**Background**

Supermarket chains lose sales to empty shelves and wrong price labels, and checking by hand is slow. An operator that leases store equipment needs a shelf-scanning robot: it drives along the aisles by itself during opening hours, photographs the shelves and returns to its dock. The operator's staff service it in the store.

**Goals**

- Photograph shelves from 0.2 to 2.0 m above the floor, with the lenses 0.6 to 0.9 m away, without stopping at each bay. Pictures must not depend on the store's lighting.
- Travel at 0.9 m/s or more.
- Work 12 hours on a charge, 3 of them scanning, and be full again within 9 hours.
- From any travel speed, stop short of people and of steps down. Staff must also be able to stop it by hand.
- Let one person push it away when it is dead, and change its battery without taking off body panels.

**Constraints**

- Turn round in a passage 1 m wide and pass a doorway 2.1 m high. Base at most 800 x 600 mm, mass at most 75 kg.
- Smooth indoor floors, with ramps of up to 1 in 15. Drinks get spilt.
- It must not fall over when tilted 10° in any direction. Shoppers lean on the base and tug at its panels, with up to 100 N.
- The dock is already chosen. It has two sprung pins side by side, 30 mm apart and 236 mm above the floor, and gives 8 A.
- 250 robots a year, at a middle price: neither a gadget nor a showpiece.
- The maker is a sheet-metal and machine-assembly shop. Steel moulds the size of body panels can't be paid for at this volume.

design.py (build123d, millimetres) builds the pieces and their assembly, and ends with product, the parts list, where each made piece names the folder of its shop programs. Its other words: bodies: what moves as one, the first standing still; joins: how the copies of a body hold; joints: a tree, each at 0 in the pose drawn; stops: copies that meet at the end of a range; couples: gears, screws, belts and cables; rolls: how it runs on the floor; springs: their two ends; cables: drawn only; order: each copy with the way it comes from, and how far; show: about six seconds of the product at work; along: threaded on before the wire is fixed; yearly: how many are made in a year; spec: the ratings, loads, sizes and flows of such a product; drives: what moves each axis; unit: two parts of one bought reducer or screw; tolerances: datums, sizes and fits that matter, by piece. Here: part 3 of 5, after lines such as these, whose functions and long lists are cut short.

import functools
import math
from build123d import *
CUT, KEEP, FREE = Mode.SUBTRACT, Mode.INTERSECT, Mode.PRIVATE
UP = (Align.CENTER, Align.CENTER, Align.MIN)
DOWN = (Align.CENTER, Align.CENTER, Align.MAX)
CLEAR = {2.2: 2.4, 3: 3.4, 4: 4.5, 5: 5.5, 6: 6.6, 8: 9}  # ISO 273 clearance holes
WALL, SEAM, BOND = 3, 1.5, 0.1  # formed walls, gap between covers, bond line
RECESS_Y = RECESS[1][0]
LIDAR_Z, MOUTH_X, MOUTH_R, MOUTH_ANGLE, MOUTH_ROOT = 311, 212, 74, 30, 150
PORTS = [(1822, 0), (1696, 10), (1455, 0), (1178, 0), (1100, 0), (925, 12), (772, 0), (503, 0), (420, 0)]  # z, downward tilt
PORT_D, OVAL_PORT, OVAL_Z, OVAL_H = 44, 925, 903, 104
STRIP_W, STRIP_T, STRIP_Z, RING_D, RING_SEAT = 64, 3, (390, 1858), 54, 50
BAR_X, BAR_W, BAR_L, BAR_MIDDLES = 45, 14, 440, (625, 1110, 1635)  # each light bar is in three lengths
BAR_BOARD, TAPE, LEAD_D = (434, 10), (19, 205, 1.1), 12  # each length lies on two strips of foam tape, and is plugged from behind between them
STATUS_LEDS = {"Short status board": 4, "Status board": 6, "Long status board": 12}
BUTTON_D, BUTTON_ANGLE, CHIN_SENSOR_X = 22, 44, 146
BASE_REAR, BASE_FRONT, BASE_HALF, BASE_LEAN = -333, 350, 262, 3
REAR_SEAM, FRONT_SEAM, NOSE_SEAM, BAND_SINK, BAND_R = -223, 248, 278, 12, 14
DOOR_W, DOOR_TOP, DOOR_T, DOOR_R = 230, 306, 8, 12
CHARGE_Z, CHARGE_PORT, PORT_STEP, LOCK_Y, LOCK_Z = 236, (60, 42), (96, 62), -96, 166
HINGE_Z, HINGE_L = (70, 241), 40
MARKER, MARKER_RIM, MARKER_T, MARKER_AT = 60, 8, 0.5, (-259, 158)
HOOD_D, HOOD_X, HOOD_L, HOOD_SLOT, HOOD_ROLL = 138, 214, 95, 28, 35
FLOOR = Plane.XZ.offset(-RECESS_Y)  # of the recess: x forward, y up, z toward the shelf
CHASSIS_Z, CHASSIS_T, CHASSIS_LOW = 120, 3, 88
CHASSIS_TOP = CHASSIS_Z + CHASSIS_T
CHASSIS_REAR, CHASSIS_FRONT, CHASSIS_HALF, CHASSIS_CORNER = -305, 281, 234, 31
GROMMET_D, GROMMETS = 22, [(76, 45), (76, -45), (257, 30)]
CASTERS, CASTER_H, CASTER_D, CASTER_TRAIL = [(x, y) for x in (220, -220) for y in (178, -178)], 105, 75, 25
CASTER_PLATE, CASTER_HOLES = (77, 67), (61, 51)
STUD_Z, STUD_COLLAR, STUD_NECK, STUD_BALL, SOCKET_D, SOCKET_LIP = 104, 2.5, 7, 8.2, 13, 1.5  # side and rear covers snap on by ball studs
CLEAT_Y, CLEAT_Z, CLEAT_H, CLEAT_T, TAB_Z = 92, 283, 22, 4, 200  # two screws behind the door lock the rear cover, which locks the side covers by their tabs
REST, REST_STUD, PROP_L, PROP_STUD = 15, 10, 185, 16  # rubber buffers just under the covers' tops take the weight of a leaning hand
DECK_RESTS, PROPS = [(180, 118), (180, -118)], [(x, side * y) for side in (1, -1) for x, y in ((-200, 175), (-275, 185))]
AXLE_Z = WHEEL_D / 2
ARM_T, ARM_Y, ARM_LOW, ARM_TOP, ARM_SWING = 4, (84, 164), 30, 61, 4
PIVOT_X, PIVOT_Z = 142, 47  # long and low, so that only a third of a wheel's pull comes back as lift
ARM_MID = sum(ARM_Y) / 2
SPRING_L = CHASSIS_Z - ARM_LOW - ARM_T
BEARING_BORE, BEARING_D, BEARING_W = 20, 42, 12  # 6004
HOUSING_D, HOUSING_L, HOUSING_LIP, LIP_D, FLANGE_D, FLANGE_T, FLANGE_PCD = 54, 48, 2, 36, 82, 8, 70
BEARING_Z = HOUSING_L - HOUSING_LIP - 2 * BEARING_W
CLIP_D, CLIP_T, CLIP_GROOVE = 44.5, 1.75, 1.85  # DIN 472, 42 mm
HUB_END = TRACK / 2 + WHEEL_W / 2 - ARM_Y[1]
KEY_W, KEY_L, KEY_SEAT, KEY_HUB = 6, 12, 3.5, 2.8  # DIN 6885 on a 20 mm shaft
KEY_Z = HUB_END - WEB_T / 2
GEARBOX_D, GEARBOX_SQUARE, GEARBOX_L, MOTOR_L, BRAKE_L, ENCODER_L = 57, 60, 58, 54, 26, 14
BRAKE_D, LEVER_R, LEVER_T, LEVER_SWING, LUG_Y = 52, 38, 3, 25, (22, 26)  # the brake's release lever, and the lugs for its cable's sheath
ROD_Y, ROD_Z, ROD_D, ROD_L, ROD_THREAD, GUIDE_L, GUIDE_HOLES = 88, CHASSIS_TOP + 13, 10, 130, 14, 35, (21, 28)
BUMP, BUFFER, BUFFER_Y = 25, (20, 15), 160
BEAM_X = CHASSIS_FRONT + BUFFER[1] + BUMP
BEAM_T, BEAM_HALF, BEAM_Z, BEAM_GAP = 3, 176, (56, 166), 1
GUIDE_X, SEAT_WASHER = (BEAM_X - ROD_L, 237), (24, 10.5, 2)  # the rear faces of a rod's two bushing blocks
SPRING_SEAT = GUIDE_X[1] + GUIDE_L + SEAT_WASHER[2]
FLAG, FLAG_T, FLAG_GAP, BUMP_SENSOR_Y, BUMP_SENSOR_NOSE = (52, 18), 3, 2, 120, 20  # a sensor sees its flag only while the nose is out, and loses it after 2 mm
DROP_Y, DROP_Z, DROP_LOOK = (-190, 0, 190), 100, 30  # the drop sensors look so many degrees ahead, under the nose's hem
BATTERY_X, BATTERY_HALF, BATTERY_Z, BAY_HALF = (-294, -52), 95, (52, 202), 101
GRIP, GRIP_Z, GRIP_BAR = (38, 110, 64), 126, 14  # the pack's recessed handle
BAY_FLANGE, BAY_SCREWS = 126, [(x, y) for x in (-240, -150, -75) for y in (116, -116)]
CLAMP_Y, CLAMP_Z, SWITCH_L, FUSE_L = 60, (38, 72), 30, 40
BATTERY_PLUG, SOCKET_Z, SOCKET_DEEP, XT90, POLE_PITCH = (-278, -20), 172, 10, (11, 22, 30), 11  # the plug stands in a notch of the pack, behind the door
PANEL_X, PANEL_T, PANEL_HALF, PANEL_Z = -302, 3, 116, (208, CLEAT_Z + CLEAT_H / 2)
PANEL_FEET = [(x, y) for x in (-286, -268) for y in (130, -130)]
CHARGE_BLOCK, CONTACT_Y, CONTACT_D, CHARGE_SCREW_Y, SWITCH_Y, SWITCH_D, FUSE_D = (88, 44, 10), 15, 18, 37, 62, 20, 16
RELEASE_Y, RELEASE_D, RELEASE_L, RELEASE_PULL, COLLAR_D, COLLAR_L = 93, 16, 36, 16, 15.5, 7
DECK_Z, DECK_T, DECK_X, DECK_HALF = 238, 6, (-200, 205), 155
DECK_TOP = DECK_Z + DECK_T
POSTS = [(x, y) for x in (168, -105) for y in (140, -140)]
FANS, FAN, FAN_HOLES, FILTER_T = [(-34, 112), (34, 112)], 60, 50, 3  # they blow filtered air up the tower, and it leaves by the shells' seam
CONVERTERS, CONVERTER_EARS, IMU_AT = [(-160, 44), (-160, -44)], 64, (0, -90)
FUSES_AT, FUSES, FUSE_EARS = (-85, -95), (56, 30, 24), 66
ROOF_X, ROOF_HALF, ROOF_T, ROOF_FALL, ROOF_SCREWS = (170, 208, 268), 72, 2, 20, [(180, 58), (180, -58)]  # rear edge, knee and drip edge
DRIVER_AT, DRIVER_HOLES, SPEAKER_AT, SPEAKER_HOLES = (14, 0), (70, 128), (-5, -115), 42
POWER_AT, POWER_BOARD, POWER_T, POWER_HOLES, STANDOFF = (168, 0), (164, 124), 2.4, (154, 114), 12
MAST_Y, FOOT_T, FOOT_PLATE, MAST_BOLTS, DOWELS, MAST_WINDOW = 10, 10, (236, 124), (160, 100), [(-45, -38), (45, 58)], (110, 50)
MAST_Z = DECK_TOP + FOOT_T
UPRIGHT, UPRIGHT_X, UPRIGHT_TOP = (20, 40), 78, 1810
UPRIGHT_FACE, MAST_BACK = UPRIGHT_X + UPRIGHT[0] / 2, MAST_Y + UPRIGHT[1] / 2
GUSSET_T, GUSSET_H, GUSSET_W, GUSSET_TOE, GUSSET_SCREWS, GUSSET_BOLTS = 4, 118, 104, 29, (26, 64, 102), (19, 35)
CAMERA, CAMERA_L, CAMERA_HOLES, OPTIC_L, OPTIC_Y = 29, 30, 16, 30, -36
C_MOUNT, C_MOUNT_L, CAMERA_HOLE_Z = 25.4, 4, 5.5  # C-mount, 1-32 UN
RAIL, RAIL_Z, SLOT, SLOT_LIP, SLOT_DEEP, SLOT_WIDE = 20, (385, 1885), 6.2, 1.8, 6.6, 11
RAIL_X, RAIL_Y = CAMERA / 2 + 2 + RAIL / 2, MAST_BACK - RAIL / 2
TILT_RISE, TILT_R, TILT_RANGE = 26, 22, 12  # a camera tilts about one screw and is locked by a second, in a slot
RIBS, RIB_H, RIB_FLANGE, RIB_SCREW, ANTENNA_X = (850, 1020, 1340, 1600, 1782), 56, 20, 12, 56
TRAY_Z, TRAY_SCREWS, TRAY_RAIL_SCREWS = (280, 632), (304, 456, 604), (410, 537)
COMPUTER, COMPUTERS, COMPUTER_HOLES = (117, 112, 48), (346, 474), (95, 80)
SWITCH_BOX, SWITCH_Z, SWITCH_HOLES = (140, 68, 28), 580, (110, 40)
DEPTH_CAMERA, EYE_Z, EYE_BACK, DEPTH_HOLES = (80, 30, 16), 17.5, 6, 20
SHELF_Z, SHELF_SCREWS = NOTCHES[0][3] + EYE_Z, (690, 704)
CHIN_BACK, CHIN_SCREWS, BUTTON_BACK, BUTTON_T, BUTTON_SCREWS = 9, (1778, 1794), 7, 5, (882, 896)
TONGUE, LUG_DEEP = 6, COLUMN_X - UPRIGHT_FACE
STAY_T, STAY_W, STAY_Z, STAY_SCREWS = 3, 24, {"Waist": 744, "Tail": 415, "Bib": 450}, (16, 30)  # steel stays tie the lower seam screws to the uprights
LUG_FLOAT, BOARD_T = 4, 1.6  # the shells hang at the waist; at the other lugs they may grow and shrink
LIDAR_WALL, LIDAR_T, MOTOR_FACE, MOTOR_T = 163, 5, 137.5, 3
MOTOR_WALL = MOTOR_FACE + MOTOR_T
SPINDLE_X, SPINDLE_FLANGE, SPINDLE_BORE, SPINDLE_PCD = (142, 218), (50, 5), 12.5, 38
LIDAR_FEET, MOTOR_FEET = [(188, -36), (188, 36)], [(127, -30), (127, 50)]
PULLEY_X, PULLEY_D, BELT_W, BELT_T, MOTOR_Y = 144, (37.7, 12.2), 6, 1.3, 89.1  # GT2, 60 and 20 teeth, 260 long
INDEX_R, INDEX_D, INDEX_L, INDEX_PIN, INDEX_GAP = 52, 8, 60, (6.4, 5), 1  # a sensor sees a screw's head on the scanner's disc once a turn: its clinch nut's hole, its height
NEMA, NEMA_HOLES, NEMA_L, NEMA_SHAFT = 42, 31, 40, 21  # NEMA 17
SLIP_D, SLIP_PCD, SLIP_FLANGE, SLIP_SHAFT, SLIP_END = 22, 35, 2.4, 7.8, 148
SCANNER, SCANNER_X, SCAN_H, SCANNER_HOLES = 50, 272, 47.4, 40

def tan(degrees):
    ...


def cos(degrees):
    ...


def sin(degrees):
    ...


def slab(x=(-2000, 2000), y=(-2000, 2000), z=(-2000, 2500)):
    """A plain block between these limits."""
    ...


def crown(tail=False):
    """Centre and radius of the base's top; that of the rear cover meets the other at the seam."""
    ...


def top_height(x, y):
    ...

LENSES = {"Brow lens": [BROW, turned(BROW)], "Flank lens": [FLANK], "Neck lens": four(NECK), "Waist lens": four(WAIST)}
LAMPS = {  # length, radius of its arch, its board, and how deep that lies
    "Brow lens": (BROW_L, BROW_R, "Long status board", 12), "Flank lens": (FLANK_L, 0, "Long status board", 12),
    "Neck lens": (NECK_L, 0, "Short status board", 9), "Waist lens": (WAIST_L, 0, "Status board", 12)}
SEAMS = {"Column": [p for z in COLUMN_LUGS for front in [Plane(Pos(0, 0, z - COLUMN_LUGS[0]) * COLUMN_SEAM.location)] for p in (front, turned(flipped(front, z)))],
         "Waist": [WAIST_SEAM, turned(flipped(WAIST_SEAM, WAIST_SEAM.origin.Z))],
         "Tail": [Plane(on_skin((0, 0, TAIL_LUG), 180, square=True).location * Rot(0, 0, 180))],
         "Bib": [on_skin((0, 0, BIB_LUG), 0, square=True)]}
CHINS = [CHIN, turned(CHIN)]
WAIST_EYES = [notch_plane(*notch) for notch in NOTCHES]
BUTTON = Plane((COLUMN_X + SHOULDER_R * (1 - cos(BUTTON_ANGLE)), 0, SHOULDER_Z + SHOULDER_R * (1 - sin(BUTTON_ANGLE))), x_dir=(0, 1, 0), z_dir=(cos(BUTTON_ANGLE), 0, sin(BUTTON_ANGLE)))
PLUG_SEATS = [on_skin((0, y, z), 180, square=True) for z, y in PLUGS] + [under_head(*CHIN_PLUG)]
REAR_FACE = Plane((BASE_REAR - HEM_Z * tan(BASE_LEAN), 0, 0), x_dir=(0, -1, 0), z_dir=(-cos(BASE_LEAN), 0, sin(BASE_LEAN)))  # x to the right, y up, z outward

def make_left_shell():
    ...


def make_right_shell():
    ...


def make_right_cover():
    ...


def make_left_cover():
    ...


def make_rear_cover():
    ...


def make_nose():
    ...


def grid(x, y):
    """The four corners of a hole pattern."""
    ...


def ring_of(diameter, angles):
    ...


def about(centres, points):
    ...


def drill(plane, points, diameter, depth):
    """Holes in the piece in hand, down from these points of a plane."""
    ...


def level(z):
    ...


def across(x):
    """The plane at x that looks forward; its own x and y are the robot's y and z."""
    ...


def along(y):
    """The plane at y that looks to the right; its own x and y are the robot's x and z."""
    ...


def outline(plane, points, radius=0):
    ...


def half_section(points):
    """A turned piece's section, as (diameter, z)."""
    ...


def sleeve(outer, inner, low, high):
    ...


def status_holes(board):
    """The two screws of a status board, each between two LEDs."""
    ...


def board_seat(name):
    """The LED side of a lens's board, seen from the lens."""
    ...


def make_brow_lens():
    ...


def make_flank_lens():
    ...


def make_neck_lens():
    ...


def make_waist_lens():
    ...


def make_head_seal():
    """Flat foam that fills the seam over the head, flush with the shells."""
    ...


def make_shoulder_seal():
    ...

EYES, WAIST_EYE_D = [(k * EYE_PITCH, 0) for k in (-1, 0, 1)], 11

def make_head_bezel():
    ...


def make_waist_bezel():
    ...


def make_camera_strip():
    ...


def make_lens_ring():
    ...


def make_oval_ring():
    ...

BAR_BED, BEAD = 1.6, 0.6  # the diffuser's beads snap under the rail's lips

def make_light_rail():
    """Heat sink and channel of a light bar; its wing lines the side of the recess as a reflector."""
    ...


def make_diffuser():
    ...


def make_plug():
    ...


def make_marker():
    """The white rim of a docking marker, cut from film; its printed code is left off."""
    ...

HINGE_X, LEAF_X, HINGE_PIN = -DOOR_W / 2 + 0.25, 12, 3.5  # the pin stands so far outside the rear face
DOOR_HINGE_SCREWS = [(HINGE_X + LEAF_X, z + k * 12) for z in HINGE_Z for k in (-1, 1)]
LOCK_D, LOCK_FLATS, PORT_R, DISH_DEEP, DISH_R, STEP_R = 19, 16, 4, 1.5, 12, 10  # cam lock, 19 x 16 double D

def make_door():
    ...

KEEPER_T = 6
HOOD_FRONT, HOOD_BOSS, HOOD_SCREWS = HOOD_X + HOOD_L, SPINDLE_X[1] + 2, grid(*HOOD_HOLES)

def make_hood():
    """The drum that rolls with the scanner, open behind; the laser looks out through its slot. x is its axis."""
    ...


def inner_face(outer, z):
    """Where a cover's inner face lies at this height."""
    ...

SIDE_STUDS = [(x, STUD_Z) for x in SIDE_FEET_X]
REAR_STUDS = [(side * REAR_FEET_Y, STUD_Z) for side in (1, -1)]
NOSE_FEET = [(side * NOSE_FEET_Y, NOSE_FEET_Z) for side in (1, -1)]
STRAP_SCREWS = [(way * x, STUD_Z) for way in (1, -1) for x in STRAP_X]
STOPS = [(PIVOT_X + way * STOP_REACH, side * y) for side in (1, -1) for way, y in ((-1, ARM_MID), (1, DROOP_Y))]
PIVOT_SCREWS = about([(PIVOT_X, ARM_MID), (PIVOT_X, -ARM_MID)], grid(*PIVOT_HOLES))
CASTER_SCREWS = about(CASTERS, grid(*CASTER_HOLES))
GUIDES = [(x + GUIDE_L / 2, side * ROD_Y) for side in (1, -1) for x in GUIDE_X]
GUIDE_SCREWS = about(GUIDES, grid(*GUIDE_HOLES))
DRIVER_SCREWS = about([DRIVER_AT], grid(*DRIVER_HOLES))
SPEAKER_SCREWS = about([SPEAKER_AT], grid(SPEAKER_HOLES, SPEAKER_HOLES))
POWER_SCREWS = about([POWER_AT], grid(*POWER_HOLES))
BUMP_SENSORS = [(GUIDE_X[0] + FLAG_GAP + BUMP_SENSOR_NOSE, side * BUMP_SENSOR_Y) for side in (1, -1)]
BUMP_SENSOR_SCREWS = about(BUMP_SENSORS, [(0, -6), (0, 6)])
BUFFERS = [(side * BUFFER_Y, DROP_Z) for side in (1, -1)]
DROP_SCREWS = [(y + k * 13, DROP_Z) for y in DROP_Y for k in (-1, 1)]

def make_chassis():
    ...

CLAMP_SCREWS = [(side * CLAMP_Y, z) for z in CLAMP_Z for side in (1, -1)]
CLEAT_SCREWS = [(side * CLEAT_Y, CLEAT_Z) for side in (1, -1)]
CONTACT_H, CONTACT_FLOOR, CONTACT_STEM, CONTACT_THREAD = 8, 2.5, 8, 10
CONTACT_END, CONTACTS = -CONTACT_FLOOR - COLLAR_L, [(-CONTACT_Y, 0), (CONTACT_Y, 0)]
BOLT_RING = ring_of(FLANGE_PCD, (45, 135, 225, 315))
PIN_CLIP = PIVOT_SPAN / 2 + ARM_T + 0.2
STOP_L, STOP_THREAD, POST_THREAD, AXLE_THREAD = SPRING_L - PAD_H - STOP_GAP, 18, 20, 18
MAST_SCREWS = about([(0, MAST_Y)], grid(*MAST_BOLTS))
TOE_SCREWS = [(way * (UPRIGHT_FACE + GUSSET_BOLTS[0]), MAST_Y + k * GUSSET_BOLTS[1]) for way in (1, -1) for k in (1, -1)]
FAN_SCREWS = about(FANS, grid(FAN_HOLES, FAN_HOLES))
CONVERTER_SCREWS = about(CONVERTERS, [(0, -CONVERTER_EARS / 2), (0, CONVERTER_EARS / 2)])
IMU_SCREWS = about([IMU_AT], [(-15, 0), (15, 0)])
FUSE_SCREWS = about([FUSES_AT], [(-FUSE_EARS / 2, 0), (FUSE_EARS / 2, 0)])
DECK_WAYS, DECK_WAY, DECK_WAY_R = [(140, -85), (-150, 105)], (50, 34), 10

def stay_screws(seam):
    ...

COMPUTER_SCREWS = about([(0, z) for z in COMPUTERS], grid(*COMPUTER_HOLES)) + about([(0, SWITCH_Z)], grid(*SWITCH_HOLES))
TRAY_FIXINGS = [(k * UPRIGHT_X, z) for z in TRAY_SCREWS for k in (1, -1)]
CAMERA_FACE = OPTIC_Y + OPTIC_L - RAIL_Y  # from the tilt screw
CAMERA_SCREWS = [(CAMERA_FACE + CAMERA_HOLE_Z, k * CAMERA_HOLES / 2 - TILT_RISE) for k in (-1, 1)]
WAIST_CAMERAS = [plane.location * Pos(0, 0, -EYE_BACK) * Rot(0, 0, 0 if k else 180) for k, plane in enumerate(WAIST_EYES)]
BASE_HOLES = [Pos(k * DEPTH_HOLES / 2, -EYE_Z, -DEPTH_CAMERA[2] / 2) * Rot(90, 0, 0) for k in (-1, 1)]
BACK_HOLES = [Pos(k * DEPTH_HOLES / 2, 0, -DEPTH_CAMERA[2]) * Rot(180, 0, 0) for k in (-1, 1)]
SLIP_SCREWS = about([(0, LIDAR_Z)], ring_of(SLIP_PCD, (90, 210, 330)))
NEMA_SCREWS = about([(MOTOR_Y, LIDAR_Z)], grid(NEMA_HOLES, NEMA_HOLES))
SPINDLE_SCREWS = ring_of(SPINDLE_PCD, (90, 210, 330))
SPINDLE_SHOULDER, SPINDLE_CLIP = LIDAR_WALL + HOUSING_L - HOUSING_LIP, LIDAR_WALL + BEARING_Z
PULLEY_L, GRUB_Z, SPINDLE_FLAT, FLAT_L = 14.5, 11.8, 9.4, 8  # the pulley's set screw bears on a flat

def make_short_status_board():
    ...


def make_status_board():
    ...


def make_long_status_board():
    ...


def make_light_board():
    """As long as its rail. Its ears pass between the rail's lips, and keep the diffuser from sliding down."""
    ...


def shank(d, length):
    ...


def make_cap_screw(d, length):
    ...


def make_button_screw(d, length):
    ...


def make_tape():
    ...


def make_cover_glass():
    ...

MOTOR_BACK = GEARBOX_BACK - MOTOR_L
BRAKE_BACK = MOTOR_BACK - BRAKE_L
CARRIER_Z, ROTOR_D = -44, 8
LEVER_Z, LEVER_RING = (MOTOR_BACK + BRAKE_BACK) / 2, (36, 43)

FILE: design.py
def make_brake():
    """It has a lug for the release cable's sheath on either side of its lever."""
    with BuildPart() as brake:
        add(sleeve(BRAKE_D, ROTOR_D + 0.4, BRAKE_BACK, MOTOR_BACK))
        add([slab((-LEVER_R - 6, 0), sorted(way * y for y in LUG_Y), (LEVER_Z - 6, LEVER_Z + 6)) for way in (1, -1)])
        with BuildSketch(level(LEVER_Z)):
            Rectangle(2 * BRAKE_D, 2 * LUG_Y[0])
            Circle(LEVER_RING[0] / 2 - 0.03, mode=CUT)
        extrude(amount=LEVER_T / 2 + 0.05, both=True, mode=CUT)
        drill(along(-LUG_Y[1]), [(-LEVER_R, LEVER_Z)], 3, 2 * LUG_Y[1])
    return brake.part


def make_brake_lever():
    """Turned either way, its cam ring lifts the brake's plate and opens the release switch."""
    with BuildPart() as lever:
        with BuildSketch(level(LEVER_Z)):
            Circle(LEVER_RING[1] / 2)
            with Locations((-LEVER_R / 2, 0)):
                SlotCenterToCenter(LEVER_R, 8)
            Circle(LEVER_RING[0] / 2, mode=CUT)
        extrude(amount=LEVER_T / 2, both=True)
    return lever.part


def make_encoder():
    with BuildPart() as encoder:
        with Locations((0, 0, BRAKE_BACK)):
            Cylinder(21, ENCODER_L, align=DOWN)
        drill(level(BRAKE_BACK), [(0, 0)], ROTOR_D + 1, ENCODER_L - 2)
    return encoder.part


CASTER_AXLE = (-CASTER_TRAIL, 0, CASTER_D / 2 - CASTER_H)


def make_caster_plate():
    with BuildPart() as plate:
        with BuildSketch():
            RectangleRounded(*CASTER_PLATE, 6)
        extrude(amount=-3)
        revolve(half_section([(0, -3), (54, -3), (54, -8), (12, -8), (12, -18), (24, -18), (24, -21), (0, -21)]), Axis.Z)
        drill(level(0), grid(*CASTER_HOLES), CLEAR[6], 3)
    return plate.part


def make_caster_fork():
    x, y, z = CASTER_AXLE
    with BuildPart() as fork:
        extrude(outline(Plane.XZ, [(20, -12), (18, -26), (x + 9, z - 11), (x - 12, z - 11), (x - 10, -34), (-20, -12)], 4), 17.5, both=True)
        add(slab(y=(-15, 15)), mode=CUT)
        add(sleeve(54, 12.1, -17.9, -8.1))
        with Locations(Pos(x, y, z) * Rot(90, 0, 0)):
            Cylinder(4, 36)
            with Locations((0, 0, 18.75), (0, 0, -18.75)):
                Cylinder(6.5, 2.5)
    return fork.part


def make_caster_wheel():
    with BuildPart() as wheel:
        half = [(8.1, 14.8), (18, 14.8), (22, 8), (54, 8), (58, 12.5), (CASTER_D - 8, 12.5), (CASTER_D - 2, 9), (CASTER_D, 4)]
        revolve(half_section(half + [(d, -z) for d, z in reversed(half)]), Axis.Z)
    return wheel.part


def make_guide_block():
    """SC10 linear ball bushing block; the bushing's seals lie 3 under its end faces."""
    axis = [(0, ROD_Z - CHASSIS_TOP)]
    with BuildPart() as guide:
        Box(GUIDE_L, 40, 26, align=UP)
        chamfer(guide.edges().filter_by(Axis.X).group_by(Axis.Z)[-1], 5)
        drill(across(GUIDE_L / 2), axis, ROD_D + 0.02, GUIDE_L)
        for x in (GUIDE_L / 2, 3 - GUIDE_L / 2):
            drill(across(x), axis, 19, 3)
        drill(level(12), grid(*GUIDE_HOLES), 5, 12)
    return guide.part


def make_guide_rod():
    with BuildPart() as rod:
        Cylinder((ROD_D - 0.01) / 2, ROD_L, align=DOWN)
        chamfer(rod.edges().filter_by(GeomType.CIRCLE), 0.5)
        for z in (0, ROD_THREAD - ROD_L):
            drill(level(z), [(0, 0)], 6, ROD_THREAD)
    return rod.part


def make_buffer():
    d, height = BUFFER
    with BuildPart() as buffer:
        revolve(half_section(shank(5, 8) + [(d, 0), (d, height - 1), (d - 2, height), (0, height)]), Axis.Z)
    return buffer.part


def make_case(size, holes=(), diameter=0, depth=0, radius=3):
    """A unit in a box, with tapped holes in its underside."""
    with BuildPart() as case:
        with BuildSketch():
            RectangleRounded(*size[:2], radius)
        extrude(amount=size[2])
        chamfer(case.faces().sort_by(Axis.Z)[-1].edges(), 1)
        if holes:
            drill(level(depth), holes, diameter, depth)
    return case.part


def make_flanged_case(flange, size, holes, diameter, fins=0):
    """A unit on a flange 3 thick, with cooling fins if it runs warm."""
    with BuildPart() as case:
        with BuildSketch():
            RectangleRounded(*flange, 2)
        extrude(amount=3)
        Box(*size, align=UP)
        if fins:
            with Locations((0, 0, size[2])), GridLocations(size[0] / (fins + 1), 1, fins, 1):
                Box(4, size[1], 6, align=DOWN, mode=CUT)
        drill(level(3), holes, diameter, 3)
    return case.part


def make_motor_driver():
    return make_flanged_case((80, 138), (70, 112, 32), grid(*DRIVER_HOLES), CLEAR[3], 7)


def make_converter():
    return make_flanged_case((50, 74), (50, 52, 24), [(0, k * CONVERTER_EARS / 2) for k in (-1, 1)], CLEAR[4], 5)


def make_inertial_sensor():
    return make_flanged_case((38, 22), (22, 22, 12), [(-15, 0), (15, 0)], CLEAR[3])


def make_drop_sensor():
    """Its window is the slanted face; its lead leaves at the back."""
    with BuildPart() as sensor:
        add(make_flanged_case((34, 14), (18, 14, 12), [(-13, 0), (13, 0)], CLEAR[3]))
        extrude(outline(Plane.YZ, [(-7, 3), (9 * tan(DROP_LOOK) - 7, 12), (-7, 12)]), 9, both=True, mode=CUT)
    return sensor.part


def make_fuse_block():
    return make_flanged_case((FUSE_EARS + 10, FUSES[1]), FUSES, [(way * FUSE_EARS / 2, 0) for way in (-1, 1)], CLEAR[4])


def make_fan_filter():
    """Its mesh isn't drawn."""
    with BuildPart() as frame:
        with BuildSketch():
            RectangleRounded(FAN + 4, FAN + 4, 4)
            with GridLocations(FAN / 3 - 1, FAN / 3 - 1, 3, 3):
                Rectangle(FAN / 3 - 3, FAN / 3 - 3, mode=CUT)
        extrude(amount=-FILTER_T)
    return frame.part


SOCKETS = {  # of a computer: on its rear (-1) or front (1) end, how far above its middle and from its base, width and height
    **{f"usb {k + 1}": (-1, 44 - 18 * (k // 2), 14 + 16 * (k % 2), 13, 6) for k in range(8)}, **{f"serial {k + 1}": (-1, -29, 14 + 16 * k, 15, 8) for k in range(2)},
    "power": (-1, -45, 22, 9, 9), **{f"lan {k + 1}": (1, -20 * k, 24, 14, 12) for k in range(2)}, **{f"aerial {k + 1}": (1, 44 - 16 * k, 26, 7, 7) for k in range(2)}}
SOCKET_IN = 8


def make_computer():
    with BuildPart() as computer:
        add(make_case(COMPUTER, grid(*COMPUTER_HOLES), 3, 6, 8))
        with Locations((0, 0, COMPUTER[2])), GridLocations(8, 1, 11, 1):
            Box(4, COMPUTER[1], 8, align=DOWN, mode=CUT)
        for end, rise, out, width, height in SOCKETS.values():
            with Locations((end * COMPUTER[0] / 2, -rise, out)):
                Box(2 * SOCKET_IN, width, height, mode=CUT)
    return computer.part


def make_network_switch():
    with BuildPart() as switch:
        add(make_case(SWITCH_BOX, grid(*SWITCH_HOLES), 3, 6))
        with Locations((0, 0, SWITCH_BOX[2])), GridLocations(16, 18, 8, 2):
            Box(12, 11, 12, align=DOWN, mode=CUT)
    return switch.part


DATA_SOCKET = (BATTERY_PLUG[0], BATTERY_PLUG[1] + 20)


def make_battery():
    rear, front = BATTERY_X
    with BuildPart() as battery:
        add(slab(BATTERY_X, (-BATTERY_HALF, BATTERY_HALF), BATTERY_Z))
        fillet(battery.edges(), 6)
        with Locations((rear, 0, GRIP_Z)):
            Box(*GRIP, align=(Align.MIN, Align.CENTER, Align.CENTER), mode=CUT)
        with Locations((rear + GRIP_BAR / 2 + 1, 0, GRIP_Z)):
            Cylinder(GRIP_BAR / 2, GRIP[1], rotation=(90, 0, 0))
        with Locations((*BATTERY_PLUG, SOCKET_Z)):
            Box(2 * (BATTERY_PLUG[0] - rear), 56, BATTERY_Z[1] - SOCKET_Z, align=UP, mode=CUT)
            Box(XT90[0] - 0.04, XT90[1] - 0.04, SOCKET_DEEP, align=DOWN, mode=CUT)
        drill(level(SOCKET_Z), [DATA_SOCKET], 9, 6)
        drill(across(rear + 10), CLAMP_SCREWS[2:], 5, 10)
    return battery.part


def make_battery_plug():
    with BuildPart() as plug:
        Box(*XT90, align=UP)
        chamfer(plug.edges().filter_by(Axis.Z).group_by(Axis.Y)[0], 2)
        drill(level(XT90[2]), [(0, way * POLE_PITCH / 2) for way in (-1, 1)], 5, XT90[2])
    return plug.part


def make_fan():
    with BuildPart() as fan:
        with BuildSketch():
            RectangleRounded(FAN, FAN, 4)
            Circle(FAN / 2 - 2, mode=CUT)
            Circle(13)
            with PolarLocations(FAN / 4 + 5, 7):
                Rectangle(FAN / 3 - 1, 3, rotation=20)
        extrude(amount=25)
        add([sleeve(d + 3, d, z, z + 1.5) for d in (34, 45) for z in (0, 23.5)])
        drill(level(25), grid(FAN_HOLES, FAN_HOLES), CLEAR[4], 25)
    return fan.part


def make_speaker():
    with BuildPart() as speaker:
        with BuildSketch():
            RectangleRounded(52, 52, 5)
        extrude(amount=3)
        revolve(half_section([(0, 3), (46, 3), (30, 12), (30, 20), (0, 20)]), Axis.Z)
        Cone(21, 6, 8, align=UP, mode=CUT)
        drill(level(3), grid(SPEAKER_HOLES, SPEAKER_HOLES), CLEAR[3], 3)
    return speaker.part


def make_bumper_sensor():
    with BuildPart() as sensor:
        add(slab((-10, BUMP_SENSOR_NOSE), (-11, 11), (0, 3)))
        add(slab((6, BUMP_SENSOR_NOSE), (-11, 11), (0, 20)))
        drill(level(3), [(0, -6), (0, 6)], CLEAR[3], 3)
    return sensor.part


def make_panel_unit(diameter, length, knob):
    """A round switch or fuse holder that screws into a panel under a nut."""
    with BuildPart() as unit:
        revolve(half_section([(0, -length), (diameter, -length), (diameter, 0), (diameter + 4, 0), (diameter + 4, 2), (knob, 2), (knob, 7), (0, 7)]), Axis.Z)
    return unit.part


def make_main_switch():
    return make_panel_unit(SWITCH_D, SWITCH_L, 16)


def make_fuse_holder():
    return make_panel_unit(FUSE_D, FUSE_L, 14)


def make_release_body():
    """A panel unit whose knob pulls a sheathed cable, and locks when it is twisted."""
    with BuildPart() as body:
        revolve(half_section([(0, -RELEASE_L), (RELEASE_D, -RELEASE_L), (RELEASE_D, 0), (RELEASE_D + 4, 0), (RELEASE_D + 4, 1.5), (8.06, 1.5), (8.06, -4), (11, -4), (11, 6 - RELEASE_L), (0, 6 - RELEASE_L)]), Axis.Z)
        drill(level(0), [(0, 0)], 2, RELEASE_L)
    return body.part


def make_release_knob():
    with BuildPart() as knob:
        revolve(half_section([(0, 6.05 - RELEASE_L), (10.9, 6.05 - RELEASE_L), (10.9, -4.05 - RELEASE_PULL), (8, -4.05 - RELEASE_PULL), (8, 2), (0, 2)]), Axis.Z)
        with BuildSketch(level(1.6)):
            SlotOverall(32, 9, rotation=90)
        extrude(amount=7.5)
    return knob.part


BUTTON_TOP, BUTTON_PUSH = BUTTON_BACK + 11, 4


def make_stop_button():
    collar = BUTTON_BACK + 1
    with BuildPart() as button:
        revolve(half_section([(0, -32), (BUTTON_D, -32), (BUTTON_D, 0), (BUTTON_D + 5, 0), (BUTTON_D + 5, 2), (BUTTON_D, 2), (BUTTON_D, collar), (14.06, collar), (14.06, -4), (17, -4), (17, -12), (0, -12)]), Axis.Z)
    return button.part


def make_stop_knob():
    """Pushed, it latches; a twist lets it out again."""
    chin = BUTTON_BACK + 1 + BUTTON_PUSH
    with BuildPart() as knob:
        revolve(half_section([(0, -7), (16.9, -7), (16.9, -4), (14, -4), (14, chin), (BUTTON_D, chin), (BUTTON_D, BUTTON_TOP - 1), (BUTTON_D - 2, BUTTON_TOP), (0, BUTTON_TOP)]), Axis.Z)
    return knob.part


def make_index_sensor():
    with BuildPart() as sensor:
        Cylinder(INDEX_D / 2, INDEX_L, align=DOWN)
        chamfer(sensor.edges().filter_by(GeomType.CIRCLE), 0.4)
    return sensor.part


def make_antenna():
    with BuildPart() as antenna:
        revolve(half_section([(0, -8), (6, -8), (6, 0), (10, 0), (10, 12), (8, 50), (0, 50)]), Axis.Z)
    return antenna.part


def make_camera():
    """Its face is at z = 0; its mounting face looks along +x."""
    with BuildPart() as camera:
        Box(CAMERA, CAMERA, CAMERA_L, align=DOWN)
        chamfer(camera.edges().filter_by(Axis.Z), 1)
        drill(level(0), [(0, 0)], C_MOUNT, C_MOUNT_L + 0.5)
        drill(level(0), [(0, 0)], 14, 8)
        drill(across(CAMERA / 2), [(k * CAMERA_HOLES / 2, -CAMERA_HOLE_Z) for k in (-1, 1)], 3, 5)
        with Locations((-CAMERA / 2, 0, -20)):
            Box(12, 13, 11, mode=CUT)
    return camera.part


def make_optic():
    with BuildPart() as optic:
        revolve(half_section([(18, -C_MOUNT_L), (C_MOUNT, -C_MOUNT_L), (C_MOUNT, 0), (28, 0), (28, 8), (26, 8), (26, 14), (28, 14), (28, 20), (31, 22), (31, OPTIC_L), (27, OPTIC_L),
                              (22, OPTIC_L - 2), (22, OPTIC_L - 2.5), (24, OPTIC_L - 2.8), (24, OPTIC_L - 6), (20, OPTIC_L - 6)]), Axis.Z)
    return optic.part


def make_optic_glass():
    with BuildPart() as glass:
        with Locations((0, 0, OPTIC_L - 6)):
            Cylinder(12, 6, align=UP)
        with Locations((0, 0, OPTIC_L - 41)):
            Sphere(40, mode=KEEP)
    return glass.part


def make_depth_camera():
    """Its face is at z = 0, with projector, colour and infrared apertures along x."""
    length, height, depth = DEPTH_CAMERA
    with BuildPart() as camera:
        with BuildSketch():
            with Locations((0, height / 2 - EYE_Z)):
                RectangleRounded(length, height, 4)
        extrude(amount=-depth)
        with Locations(EYES):
            Cylinder(6, 2, align=UP)
        drill(level(2), EYES, 8, 1)
        with Locations(BASE_HOLES + BACK_HOLES):
            Cylinder(1.5, 6, align=DOWN, mode=CUT)
    return camera.part


def make_scanner():
    """A flat laser scanner; its beam sweeps z = 0."""
    with BuildPart() as scanner:
        with BuildSketch(level(-SCAN_H)):
            RectangleRounded(SCANNER, SCANNER, 3)
        extrude(amount=35)
        revolve(half_section([(0, -13), (42, -13), (42, -9), (46, -9), (40, 14), (43, 14), (43, 20), (39, 22.6), (0, 22.6)]), Axis.Z)
        drill(level(6 - SCAN_H), [(0, k * SCANNER_HOLES / 2) for k in (-1, 1)], 3, 6)
    return scanner.part


def make_slip_ring():
    with BuildPart() as stator:
        revolve(half_section([(0, -28), (SLIP_D, -28), (SLIP_D, -SLIP_FLANGE), (44, -SLIP_FLANGE), (44, 0), (SLIP_SHAFT + 0.06, 0), (SLIP_SHAFT + 0.06, -20), (0, -20)]), Axis.Z)
        drill(level(0), ring_of(SLIP_PCD, (90, 210, 330)), CLEAR[3], SLIP_FLANGE)
    return stator.part


def make_slip_rotor():
    with BuildPart() as rotor:
        revolve(half_section([(0, -19.9), (SLIP_SHAFT, -19.9), (SLIP_SHAFT, SLIP_END - MOTOR_FACE), (0, SLIP_END - MOTOR_FACE)]), Axis.Z)
    return rotor.part


def make_rotor_sleeve():
    """Turns the slip ring with the spindle, and takes up what they are out of line."""
    return sleeve(SPINDLE_BORE + 0.5, SLIP_SHAFT - 0.3, SPINDLE_X[0], SLIP_END)


def make_roll_motor():
    with BuildPart() as motor:
        Box(NEMA, NEMA, NEMA_L, align=DOWN)
        chamfer(motor.edges().filter_by(Axis.Z), 4)
        Cylinder(11, 2, align=UP)
        drill(level(2), [(0, 0)], 5.06, 32)
        drill(level(-6), [(0, 0)], 22.4, 20)
        drill(level(0), grid(NEMA_HOLES, NEMA_HOLES), 3, 5)
    return motor.part


def make_roll_rotor():
    with BuildPart() as rotor:
        revolve(half_section([(0, -29.9), (5, -29.9), (5, -25.9), (22, -25.9), (22, -6.1), (5, -6.1), (5, NEMA_SHAFT), (0, NEMA_SHAFT)]), Axis.Z)
        add(slab(x=(2, 3), z=(6, NEMA_SHAFT)), mode=CUT)
    return rotor.part


def make_pulley(diameter, bore, hub):
    with BuildPart() as pulley:
        revolve(half_section([(bore, 0), (diameter + 4, 0), (diameter + 4, 1), (diameter, 1), (diameter, BELT_W + 2), (diameter + 4, BELT_W + 2), (diameter + 4, BELT_W + 3),
                              (hub, BELT_W + 3), (hub, PULLEY_L), (bore, PULLEY_L)]), Axis.Z)
        drill(across(hub / 2), [(0, GRUB_Z)], 3, hub / 2)
    return pulley.part


def make_belt():
    def loop(grow):
        big, small = (d / 2 + grow for d in PULLEY_D)
        lean = math.degrees(math.asin((big - small) / MOTOR_Y))
        a, b = (big * sin(lean), big * cos(lean)), (MOTOR_Y + small * sin(lean), small * cos(lean))
        with BuildSketch() as shape:
            with BuildLine():
                ThreePointArc(a, (-big, 0), (a[0], -a[1]))
                ThreePointArc(b, (MOTOR_Y + small, 0), (b[0], -b[1]))
                Line(a, b)
                Line((a[0], -a[1]), (b[0], -b[1]))
            make_face()
        return shape.sketch

    with BuildPart() as belt:
        extrude(loop(BELT_T), BELT_W, dir=(0, 0, 1))
        extrude(loop(0), BELT_W, dir=(0, 0, 1), mode=CUT)
    return belt.part

def hinge_leaf(way):
    """A cranked leaf of a butt hinge, on the cover (-1) or the door (1); the pin runs along y."""
    with BuildPart() as leaf:
        extrude(outline(Plane.XZ, [(way * x, z) for x, z in ((0.2, 0.2), (1.6, 0.2), (1.6, -DOOR_T), (18, -DOOR_T), (18, -DOOR_T - 1.4), (0.2, -DOOR_T - 1.4))]), HINGE_L / 2, both=True)
        for low, high in ([(-6.9, 6.9)] if way > 0 else [(-HINGE_L / 2, -7), (7, HINGE_L / 2)]):
            with Locations(along(high) * Pos(0, HINGE_PIN)):
                Cylinder(3, high - low, align=UP)
            add(slab(sorted((way * 0.2, way * 1.6)), (low, high), (0, 1.5)))
        with Locations(Plane.XZ * Pos(0, HINGE_PIN)):
            Cylinder(1.5 + (way > 0) * 0.04, HINGE_L, mode=CUT if way > 0 else Mode.ADD)
        drill(level(-DOOR_T), [(way * LEAF_X, -12), (way * LEAF_X, 12)], CLEAR[3], 2)
    return leaf.part


def make_cover_leaf():
    return hinge_leaf(-1)


def make_door_leaf():
    return hinge_leaf(1)


CAM_Z = -DOOR_T - KEEPER_T - 0.6  # the play outlasts the sheet's and the keeper's tolerances


def make_lock_body():
    with BuildPart() as lock:
        revolve(half_section([(13.1, CAM_Z + 0.2), (LOCK_D, CAM_Z + 0.2), (LOCK_D, 0), (23, 0), (23, 1.5), (20, 3), (15.1, 3), (15.1, 1), (13.1, 1)]), Axis.Z)
        add([slab(x=sorted((way * LOCK_FLATS / 2, way * LOCK_D)), z=(CAM_Z, 0)) for way in (1, -1)], mode=CUT)
    return lock.part


def make_lock_barrel():
    with BuildPart() as barrel:
        revolve(half_section([(0, CAM_Z), (13, CAM_Z), (13, 1.05), (15, 1.05), (15, 3), (0, 3)]), Axis.Z)
        with Locations((0, 0, CAM_Z)):
            Box(8, 8, 1.9, align=DOWN)
        with Locations((0, 0, 3)):
            Box(2, 9, 8, align=DOWN, mode=CUT)
        drill(level(CAM_Z + 6), [(0, 0)], 4, 8)
    return barrel.part


def make_lock_cam():
    with BuildPart() as cam:
        with BuildSketch(level(CAM_Z)):
            with Locations((10, 0)):
                SlotOverall(38, 16)
            Rectangle(8.05, 8.05, mode=CUT)
        extrude(amount=-2)
    return cam.part


# ======== Where every copy lies ========
HERE, OVER, ROUND = Location(), Rot(180, 0, 0), Rot(0, 0, 180)
SIDES = {"left": 1, "right": -1}


def on(plane, points, height=0):
    """Places at these points of a plane, so far out from it."""
    base = plane.location if isinstance(plane, Plane) else plane
    return [base * Pos(x, y, height) for x, y in points]


def under(plane, points, height=0):
    """The same, facing into the plane."""
    return [place * OVER for place in on(plane, points, height)]


def within(frames, places):
    """The same places in each of several frames."""
    return [(frame.location if isinstance(frame, Plane) else frame) * place for frame in frames for place in places]


def up(z):
    return [Pos(0, 0, z)]


def facing(origin, z, x=(1, 0, 0)):
    return Plane(origin, x_dir=x, z_dir=z).location


def on_top(x, y):
    point = Vector(x, y, top_height(x, y))
    normal = (point - crown(True)[0]).normalized()
    return facing(point, normal, Vector(0, 1, 0).cross(normal))


def foot_at(origin, inward):
    return facing(origin, inward, Vector(0, 0, 1).cross(Vector(inward)))


def camera_seat(z, tilt):
    """The tilt screw of the camera whose axis passes through the middle of this port."""
    rise = (RAIL_Y - RECESS_Y) * tan(tilt) + TILT_RISE / cos(tilt)
    return across(CAMERA / 2).location * Pos(RAIL_Y, z + rise)


TOP, BOTTOM, DECK, BACK = level(CHASSIS_TOP), level(CHASSIS_Z), level(DECK_TOP), along(MAST_BACK)
DRIVES = [facing((0, side * ARM_Y[1], AXLE_Z), (0, side, 0)) for side in SIDES.values()]
PIVOTS = [facing((PIVOT_X, side * ARM_MID, PIVOT_Z), (0, side, 0)) for side in SIDES.values()]
LIDAR = across(0).location * Pos(0, LIDAR_Z)
ROTOR, ROLLED = LIDAR * Rot(0, 0, HOOD_ROLL), Pos(0, 0, LIDAR_Z) * Rot(HOOD_ROLL, 0, 0)
ROLL_MOTOR = LIDAR * Pos(MOTOR_Y, 0, MOTOR_FACE)
HOUSINGS = DRIVES + [LIDAR * Pos(0, 0, LIDAR_WALL)]
PULLEYS = [ROTOR * Pos(0, 0, PULLEY_X), LIDAR * Pos(MOTOR_Y, 0, PULLEY_X)]
RODS = on(across(BEAM_X), [(side * ROD_Y, ROD_Z) for side in SIDES.values()])
FLANKS = [turn * along(-CHASSIS_HALF).location for turn in (ROUND, HERE)]
PANEL = facing((PANEL_X, 0, CHARGE_Z), (-1, 0, 0), (0, 1, 0))
GUSSETS = [Pos(way * UPRIGHT_FACE, MAST_Y, MAST_Z) * turn for way, turn in ((1, HERE), (-1, ROUND))]
SEATS = [camera_seat(*port) for port in PORTS]
PLATES = [seat * Rot(0, 0, tilt) for seat, (z, tilt) in zip(SEATS, PORTS)]
CAMERAS = within(PLATES, [facing((CAMERA_FACE, -TILT_RISE, -CAMERA / 2), (-1, 0, 0), (0, 0, 1))])
RAIL_NUTS = [(RAIL_X, z) for z in RIBS + TRAY_RAIL_SCREWS]
HEAD_CAMERAS = within(CHINS, up(-CHIN_BACK))
LIGHT_RAILS = [facing((way * BAR_X, RECESS_Y - TAPE[2], z), (0, 0, -way), (way, 0, 0)) for way in (1, -1) for z in BAR_MIDDLES]
ROUND_PORTS = [(0, z) for z, tilt in PORTS if z != OVAL_PORT]
STATUS_BOARDS = {board: [place.location * board_seat(name) * Pos(0, 0, -BOARD_T) for name in LENSES if LAMPS[name][2] == board for place in LENSES[name]] for board in STATUS_LEDS}
HINGES = on(REAR_FACE, [(HINGE_X, z) for z in HINGE_Z])
LOCK = REAR_FACE.location * Pos(-LOCK_Y, LOCK_Z)
STUD_OUT = STUD_COLLAR + SOCKET_LIP
STUDS = ([foot_at((x, side * (CHASSIS_HALF + STUD_OUT), z), (0, -side, 0)) for side in SIDES.values() for x, z in SIDE_STUDS]
         + [foot_at((CHASSIS_REAR - STUD_OUT, y, z), (1, 0, 0)) for y, z in REAR_STUDS])
FEET = STUDS + [foot_at((BEAM_X + BEAM_T, y, z), (-1, 0, 0)) for y, z in NOSE_FEET]
RELEASES = [(side * RELEASE_Y, 0) for side in SIDES.values()]
INDEX = LIDAR * Pos(0, INDEX_R)
LEAF_SCREWS = on(REAR_FACE, [(HINGE_X - LEAF_X, z) for x, z in DOOR_HINGE_SCREWS] + DOOR_HINGE_SCREWS)
SPLIT_SEAMS = SEAMS["Waist"] + SEAMS["Tail"] + SEAMS["Bib"]
CLIP_PLACES = [Pos(0, 0, PIN_CLIP + 0.1), OVER * Pos(0, 0, PIN_CLIP + 0.1)]
SLOT_NUT_Z = RAIL / 2 - SLOT_LIP

AT = {
    # Base
    "Caster nut": on(TOP, CASTER_SCREWS), "Caster spacer": on(level(CASTER_H), CASTERS), "Caster plate": on(level(CASTER_H), CASTERS),
    "Caster fork": on(level(CASTER_H), CASTERS), "Caster wheel": within(on(level(CASTER_H), CASTERS), [Pos(*CASTER_AXLE) * Rot(90, 0, 0)]),
    "Grommet": on(TOP, GROMMETS), "Stop post": on(BOTTOM, STOPS), "Stop pad": on(BOTTOM, STOPS, -STOP_L), "Wheel spring": on(BOTTOM, STOPS[::2], -SPRING_L),
    "Well strap": FLANKS, "Strap nut": [place for flank in FLANKS for place in under(flank, STRAP_SCREWS, -CHASSIS_T)], "Stud socket": within(STUDS, up(STUD_OUT + CHASSIS_T / 2)),
    "Tray nut": under(BOTTOM, BAY_SCREWS + PANEL_FEET), "Prop stud": on(BOTTOM, PROPS), "Cover prop": on(TOP, PROPS), "Cover rest": on(DECK, DECK_RESTS) + on(TOP, PROPS, PROP_L), "Edge guard": on(DECK, DECK_WAYS),
    "Battery plug": on(level(SOCKET_Z - SOCKET_DEEP), [BATTERY_PLUG]), "Contact washer": under(PANEL, CONTACTS, -COLLAR_L),
    "Battery clamp": [across(BATTERY_X[0] - 2).location], "Clamp nut": on(across(BATTERY_X[0] + 2), CLAMP_SCREWS[:2]),
    "Charge block": [PANEL], "Charge contact": on(PANEL, CONTACTS, CONTACT_FLOOR), "Block insert": under(PANEL, [(-CHARGE_SCREW_Y, 0), (CHARGE_SCREW_Y, 0)]),
    "Main switch": on(PANEL, [(SWITCH_Y, 0)]), "Switch nut": under(PANEL, [(SWITCH_Y, 0)], -PANEL_T), "Fuse holder": on(PANEL, [(-SWITCH_Y, 0)]), "Fuse nut": under(PANEL, [(-SWITCH_Y, 0)], -PANEL_T),
    "Release body": on(PANEL, RELEASES), "Release knob": on(PANEL, RELEASES), "Release nut": under(PANEL, RELEASES, -PANEL_T), "Cleat nut": on(across(PANEL_X + PANEL_T), CLEAT_SCREWS),
    "Motor driver": on(TOP, [DRIVER_AT]), "Speaker": on(TOP, [SPEAKER_AT]), "Standoff": on(TOP, POWER_SCREWS), "Power board": on(TOP, [POWER_AT], STANDOFF),
    "Drop sensor": on(across(CHASSIS_FRONT), [(y, DROP_Z) for y in DROP_Y]), "Bumper sensor": within(on(TOP, BUMP_SENSORS), [ROUND]), "Buffer": on(across(CHASSIS_FRONT), BUFFERS),
    "Guide block": on(TOP, GUIDES), "Guide rod": RODS, "Bumper spring": within(RODS, up(SPRING_SEAT - BEAM_X)), "Seat washer": within(RODS, up(SPRING_SEAT - SEAT_WASHER[2] - BEAM_X)),
    "Bumper flag": [facing((GUIDE_X[0], side * ROD_Y, ROD_Z), (-1, 0, 0), (0, side, 0)) for side in SIDES.values()],
    "Deck post": on(TOP, POSTS), "Mast nut": under(level(DECK_Z), MAST_SCREWS), "Dowel": on(level(DECK_Z), DOWELS), "Fan": on(DECK, FANS),
    "Converter": on(DECK, CONVERTERS), "Inertial sensor": on(DECK, [IMU_AT]), "Fuse block": on(DECK, [FUSES_AT]), "Fan filter": on(level(DECK_Z), FANS),
    # Drives
    "Pivot bracket": [Pos(pivot.position) for pivot in PIVOTS], "Pivot pin": PIVOTS, "Pivot clip": within(PIVOTS, CLIP_PLACES),
    "Bush": within(PIVOTS, [turn * Pos(0, 0, ARM_Y[1] - ARM_MID) for turn in (HERE, OVER)]),
    **{name: DRIVES for name in ("Gearbox", "Gearbox output", "Drive stator", "Drive rotor", "Brake", "Brake lever", "Encoder", "Axle")},
    "Bearing housing": HOUSINGS, "Housing circlip": within(HOUSINGS, up(BEARING_Z - CLIP_T)),
    **{name: within(HOUSINGS, up(BEARING_Z + BEARING_W) + up(BEARING_Z)) for name in ("Outer ring", "Inner ring")},
    "Hub spacer": within(DRIVES, up(HOUSING_L - HOUSING_LIP)), "Key": within(DRIVES, [Pos(BEARING_BORE / 2 - KEY_SEAT, 0, KEY_Z)]),
    **{name: within(DRIVES, up(HUB_END)) for name in ("Hub", "Tyre", "Axle washer")},
    # Lidar
    "Spindle": [ROTOR], "Spindle circlip": within([ROTOR], up(SPINDLE_CLIP - 1.2)), "Scanner bracket": [ROLLED], "Scanner": [ROLLED * Pos(SCANNER_X, 0)], "Hood": [ROLLED],
    "Hood insert": under(ROTOR, HOOD_SCREWS, HOOD_BOSS), "Spindle pulley": PULLEYS[:1], "Motor pulley": PULLEYS[1:],
    "Set screw": [pulley * Pos(seat + 4, 0, GRUB_Z) * Rot(0, 90, 0) for pulley, seat in zip(PULLEYS, (SPINDLE_FLAT, 2))],
    "Belt": within([LIDAR], up(PULLEY_X + 1.5)), "Roll motor": [ROLL_MOTOR], "Roll rotor": [ROLL_MOTOR],
    "Slip ring": within([LIDAR], up(MOTOR_FACE)), "Slip rotor": within([ROTOR], up(MOTOR_FACE)), "Rotor sleeve": [ROTOR],
    "Index pin nut": on(ROTOR, [(0, INDEX_R)], HOOD_BOSS), "Index sensor": within([INDEX], up(SPINDLE_X[1] - INDEX_PIN[1] - INDEX_GAP)),
    "Index nut": [INDEX * Pos(0, 0, LIDAR_WALL), INDEX * Pos(0, 0, LIDAR_WALL - LIDAR_T) * OVER],
    # Mast
    "Mast foot": up(DECK_TOP), "Front upright": [Pos(UPRIGHT_X, MAST_Y)], "Rear upright": [Pos(-UPRIGHT_X, MAST_Y)], "Gusset": GUSSETS,
    "Rib": [Pos(0, MAST_BACK, z) for z in RIBS], "Computer tray": [Pos(0, MAST_BACK)], "Camera rail": [Pos(RAIL_X, RAIL_Y, RAIL_Z[0])],
    "Computer": under(BACK, [(0, z) for z in COMPUTERS], -2), "Network switch": under(BACK, [(0, SWITCH_Z)], -2),
    "Rail nut": under(BACK, RAIL_NUTS, SLOT_LIP), "Camera nut": [place for seat in SEATS for place in under(seat, [(0, 0), (0, TILT_R)], 2 + SLOT_LIP)],
    "Camera plate": PLATES, "Camera": CAMERAS, "Optic": CAMERAS, "Optic glass": CAMERAS, "Head bracket": [HERE, ROUND], "Depth camera": WAIST_CAMERAS + HEAD_CAMERAS,
    "Waist stay": [HERE, ROUND], "Tail stay": [ROUND], "Stop button": within([BUTTON], up(-BUTTON_BACK)), "Stop knob": within([BUTTON], up(-BUTTON_BACK)), "Button nut": under(BUTTON, [(0, 0)], -BUTTON_BACK - BUTTON_T),
    "Antenna": on(level(RIBS[-1] + RIB_H / 2), [(k * ANTENNA_X, MAST_BACK + 12.5) for k in (1, -1)]),
    "Antenna nut": under(level(RIBS[-1] + RIB_H / 2 - 2), [(k * ANTENNA_X, MAST_BACK + 12.5) for k in (1, -1)]),
    # Skin
    **{name: within(places, [HERE]) for name, places in LENSES.items()}, **STATUS_BOARDS,
    **{f"{seam} lug {side}": within(places, [HERE]) for seam, places in SEAMS.items() for side in SIDES},
    "Head bezel": within(CHINS, [HERE]), "Waist bezel": within(WAIST_EYES, [HERE]), "Plug": within(PLUG_SEATS, [HERE]), "Shoulder seal": [ROUND], "Button ring": within([BUTTON], up(-WALL)), "Camera strip": within([FLOOR], up(BOND)),
    "Lens ring": on(FLOOR, ROUND_PORTS, BOND + STRIP_T), "Oval ring": on(FLOOR, [(0, OVAL_Z)], BOND + STRIP_T), "Cover glass": on(FLOOR, ROUND_PORTS + [(0, OVAL_PORT)], BOND + 0.2),
    "Rail tape": on(FLOOR, [(way * (BAR_X - 1.4), z + k * (BAR_L - TAPE[1] - 10) / 2) for way in (1, -1) for z in BAR_MIDDLES for k in (-1, 1)]),
    "Light rail": LIGHT_RAILS, "Diffuser": within(LIGHT_RAILS, [Pos(0, BAR_BED)]),
    "Light board": within(LIGHT_RAILS, [facing((0, BAR_BED, 0), (0, 1, 0), (0, 0, 1))]),
    "Cover tab": [facing((REAR_SEAM, side * inner_face(BASE_HALF, TAB_Z), TAB_Z), (0, side * cos(BASE_LEAN), sin(BASE_LEAN))) for side in SIDES.values()],
    "Cover foot": FEET, "Foot insert": FEET, "Ball stud": STUDS, "Marker": [on_top(MARKER_AT[0], side * MARKER_AT[1]) for side in SIDES.values()],
    "Door": [REAR_FACE.location], "Hinge block": HINGES, "Cover leaf": HINGES, "Door leaf": HINGES, "Hinge insert": within(LEAF_SCREWS, [Pos(0, 0, -DOOR_T) * OVER]),
    "Keeper": on(REAR_FACE, [(0, LOCK_Z)]), "Lock body": [LOCK], "Lock barrel": [LOCK], "Lock cam": [LOCK],
    "Lock nut": under(LOCK, [(0, 0)], -DOOR_T), "Cam washer": under(LOCK, [(0, 0)], CAM_Z - 2)}

CAP, BUTTON_SCREW = "ISO4762", "ISO7380"
# Screws into metal are bought with a locking patch, which isn't drawn
SCREWS = {
    "Caster screw": (CAP, 6, 25, under(level(CASTER_H - 3), CASTER_SCREWS)),
    "Stop screw": (BUTTON_SCREW, 6, 16, on(TOP, STOPS)),
    "Strap screw": (BUTTON_SCREW, 5, 10, within(FLANKS, on(HERE, STRAP_SCREWS, CHASSIS_T))),
    "Pivot screw": (CAP, 4, 8, on(TOP, PIVOT_SCREWS)),
    "Housing screw": (CAP, 5, 20, within(DRIVES, on(HERE, BOLT_RING, FLANGE_T))),
    "Axle screw": (BUTTON_SCREW, 8, 16, within(DRIVES, up(HUB_END + 2))),
    "Tray screw": (CAP, 5, 8, on(TOP, BAY_SCREWS, 2)),
    "Panel screw": (CAP, 5, 10, on(TOP, PANEL_FEET, PANEL_T)),
    "Clamp screw": (CAP, 5, 8, under(across(BATTERY_X[0] - 2), CLAMP_SCREWS)),
    "Block screw": (CAP, 4, 8, under(PANEL, [(-CHARGE_SCREW_Y, 0), (CHARGE_SCREW_Y, 0)], -PANEL_T)),
    "Contact screw": (CAP, 4, 8, within(AT["Contact washer"], up(1))),
    "Driver screw": (CAP, 3, 6, on(TOP, DRIVER_SCREWS, 3)),
    "Speaker screw": (CAP, 3, 6, on(TOP, SPEAKER_SCREWS + BUMP_SENSOR_SCREWS, 3)),
    "Board screw": (CAP, 3, 8, on(TOP, POWER_SCREWS, STANDOFF + POWER_T)),
    "Drop sensor screw": (CAP, 3, 6, on(across(CHASSIS_FRONT), DROP_SCREWS, 3)),
    "Guide screw": (CAP, 5, 12, under(BOTTOM, GUIDE_SCREWS)),
    "Rod screw": (BUTTON_SCREW, 6, 12, within(RODS, up(BEAM_T)) + within(AT["Bumper flag"], up(FLAG_T))),
    "Post screw": (BUTTON_SCREW, 8, 16, under(BOTTOM, POSTS)),
    "Deck screw": (BUTTON_SCREW, 8, 16, on(DECK, POSTS)),
    "Fan screw": (CAP, 4, 30, on(DECK, FAN_SCREWS, 25)),
    "Converter screw": (CAP, 4, 8, on(DECK, CONVERTER_SCREWS + FUSE_SCREWS, 3)),
    "Roof screw": (CAP, 4, 8, under(level(DECK_Z - ROOF_T), ROOF_SCREWS)),
    "Inertial sensor screw": (CAP, 3, 8, on(DECK, IMU_SCREWS, 3)),
    "Lidar foot screw": (CAP, 5, 10, on(DECK, LIDAR_FEET, LIDAR_T)),
    "Lidar housing screw": (CAP, 5, 14, on(HOUSINGS[2], BOLT_RING, FLANGE_T)),
    "Spindle screw": (CAP, 4, 6, on(ROTOR, SPINDLE_SCREWS, SPINDLE_X[1] + 2)),
    "Scanner screw": (CAP, 3, 6, under(ROLLED, [(SCANNER_X, k * SCANNER_HOLES / 2) for k in (-1, 1)], -SCAN_H - 2)),
    "Hood screw": (CAP, 3, 6, under(ROTOR, HOOD_SCREWS, SPINDLE_X[1])),
    "Index pin": (CAP, 5, 6, under(ROTOR, [(0, INDEX_R)], SPINDLE_X[1])),
    "Roll motor screw": (CAP, 3, 6, on(across(MOTOR_WALL), NEMA_SCREWS)),
    "Slip ring screw": (CAP, 3, 6, under(across(MOTOR_FACE - SLIP_FLANGE), SLIP_SCREWS)),
    "Motor foot screw": (CAP, 4, 8, on(DECK, MOTOR_FEET, MOTOR_T)),
    "Mast bolt": (CAP, 8, 25, on(level(MAST_Z), MAST_SCREWS)),
    "Toe screw": (CAP, 6, 12, on(level(MAST_Z + GUSSET_T), TOE_SCREWS)),
    "Gusset screw": (CAP, 5, 20, within(GUSSETS, on(across(GUSSET_T), [(0, z) for z in GUSSET_SCREWS]))),
    "Rib screw": (CAP, 5, 10, under(BACK, about([(0, z) for z in RIBS], grid(2 * UPRIGHT_X, 2 * RIB_SCREW)) + TRAY_FIXINGS, -2)),
    "Rail screw": (CAP, 5, 8, under(BACK, RAIL_NUTS, -2)),
    "Computer screw": (CAP, 3, 6, on(BACK, COMPUTER_SCREWS)),
    "Tilt screw": (CAP, 5, 8, [place for seat in SEATS for place in under(seat, [(0, 0), (0, TILT_R)])]),
    "Camera screw": (CAP, 3, 6, within(PLATES, on(HERE, CAMERA_SCREWS, 2))),
    "Waist camera screw": (CAP, 3, 8, within(within(WAIST_CAMERAS, BASE_HOLES), up(3))),
    "Head camera screw": (CAP, 3, 6, within(within(HEAD_CAMERAS, BACK_HOLES), up(2))),
    "Waist bracket screw": (CAP, 4, 10, on(across(UPRIGHT_FACE + 3), [(0, z) for z in SHELF_SCREWS])),
    "Head bracket screw": (CAP, 4, 8, within([HERE, ROUND], on(across(UPRIGHT_FACE + 2), [(0, z) for z in CHIN_SCREWS]))),
    "Button bracket screw": (CAP, 4, 12, on(across(UPRIGHT_FACE + BUTTON_T), [(0, z) for z in BUTTON_SCREWS])),
    "Column screw": (CAP, 4, 20, within(SEAMS["Column"], up(2 * TONGUE - LUG_DEEP))),
    "Stay screw": (CAP, 4, 10, [place for seam in STAY_Z for place in within(AT.get(f"{seam} stay", [HERE]), on(across(UPRIGHT_FACE + STAY_T), [(0, z) for z in stay_screws(seam)]))]),
    "Seam screw": (CAP, 4, 16, within(SPLIT_SEAMS, up(2 * TONGUE - LUG_DEEP))),
    "Foot screw": (CAP, 5, 10, within(FEET[len(STUDS):], up(BEAM_T))),
    "Cleat screw": (BUTTON_SCREW, 5, 10, under(across(PANEL_X - CLEAT_T), CLEAT_SCREWS)),
    "Hinge screw": (BUTTON_SCREW, 3, 5, within(LEAF_SCREWS, [Pos(0, 0, -DOOR_T - 1.4) * OVER])),
    "Cam screw": (BUTTON_SCREW, 4, 8, under(LOCK, [(0, 0)], CAM_Z - 3))}
AT.update({name: places for name, (standard, d, length, places) in SCREWS.items()})
AT["Lens screw"] = [screw for board, places in STATUS_BOARDS.items() for place in places for screw in under(place, status_holes(board))]


def copies(name, piece):
    """A piece that isn't listed above is drawn where it stands."""
    return [place * piece for place in AT.get(name, [HERE])]


def screws(name):
    standard, d, length, places = SCREWS[name]
    return copies(name, (make_cap_screw if standard == CAP else make_button_screw)(d, length))


if __name__ == "__main__":
    assembly = Compound(children=[
        *copies("Chassis", make_chassis()),  # Chassis
        *copies("Left shell", make_left_shell()),  # Left shell
        *copies("Right shell", make_right_shell()),  # Right shell
        *copies("Left cover", make_left_cover()),  # Left cover
        *copies("Right cover", make_right_cover()),  # Right cover
        *copies("Rear cover", make_rear_cover()),  # Rear cover
        *copies("Nose", make_nose()),  # Nose
        *copies("Door", make_door()),  # Door
        *copies("Hood", make_hood()),  # Hood
        *copies("Marker", make_marker()),  # Marker
        *copies("Camera strip", make_camera_strip()),  # Camera strip
        *copies("Lens ring", make_lens_ring()),  # Lens ring
        *copies("Oval ring", make_oval_ring()),  # Oval ring
        *copies("Cover glass", make_cover_glass()),  # Cover glass
        *copies("Rail tape", make_tape()),  # Rail tape
        *copies("Light rail", make_light_rail()),  # Light rail
        *copies("Light board", make_light_board()),  # Light board
        *copies("Diffuser", make_diffuser()),  # Diffuser
        *copies("Brow lens", make_brow_lens()),  # Brow lens
        *copies("Flank lens", make_flank_lens()),  # Flank lens
        *copies("Neck lens", make_neck_lens()),  # Neck lens
        *copies("Waist lens", make_waist_lens()),  # Waist lens
        *copies("Status board", make_status_board()),  # Status board
        *copies("Short status board", make_short_status_board()),  # Short status board
        *copies("Long status board", make_long_status_board()),  # Long status board
        *copies("Head bezel", make_head_bezel()),  # Head bezel
        *copies("Waist bezel", make_waist_bezel()),  # Waist bezel
        *copies("Plug", make_plug()),  # Plug
        *copies("Head seal", make_head_seal()),  # Head seal
        *copies("Shoulder seal", make_shoulder_seal()),  # Shoulder seal
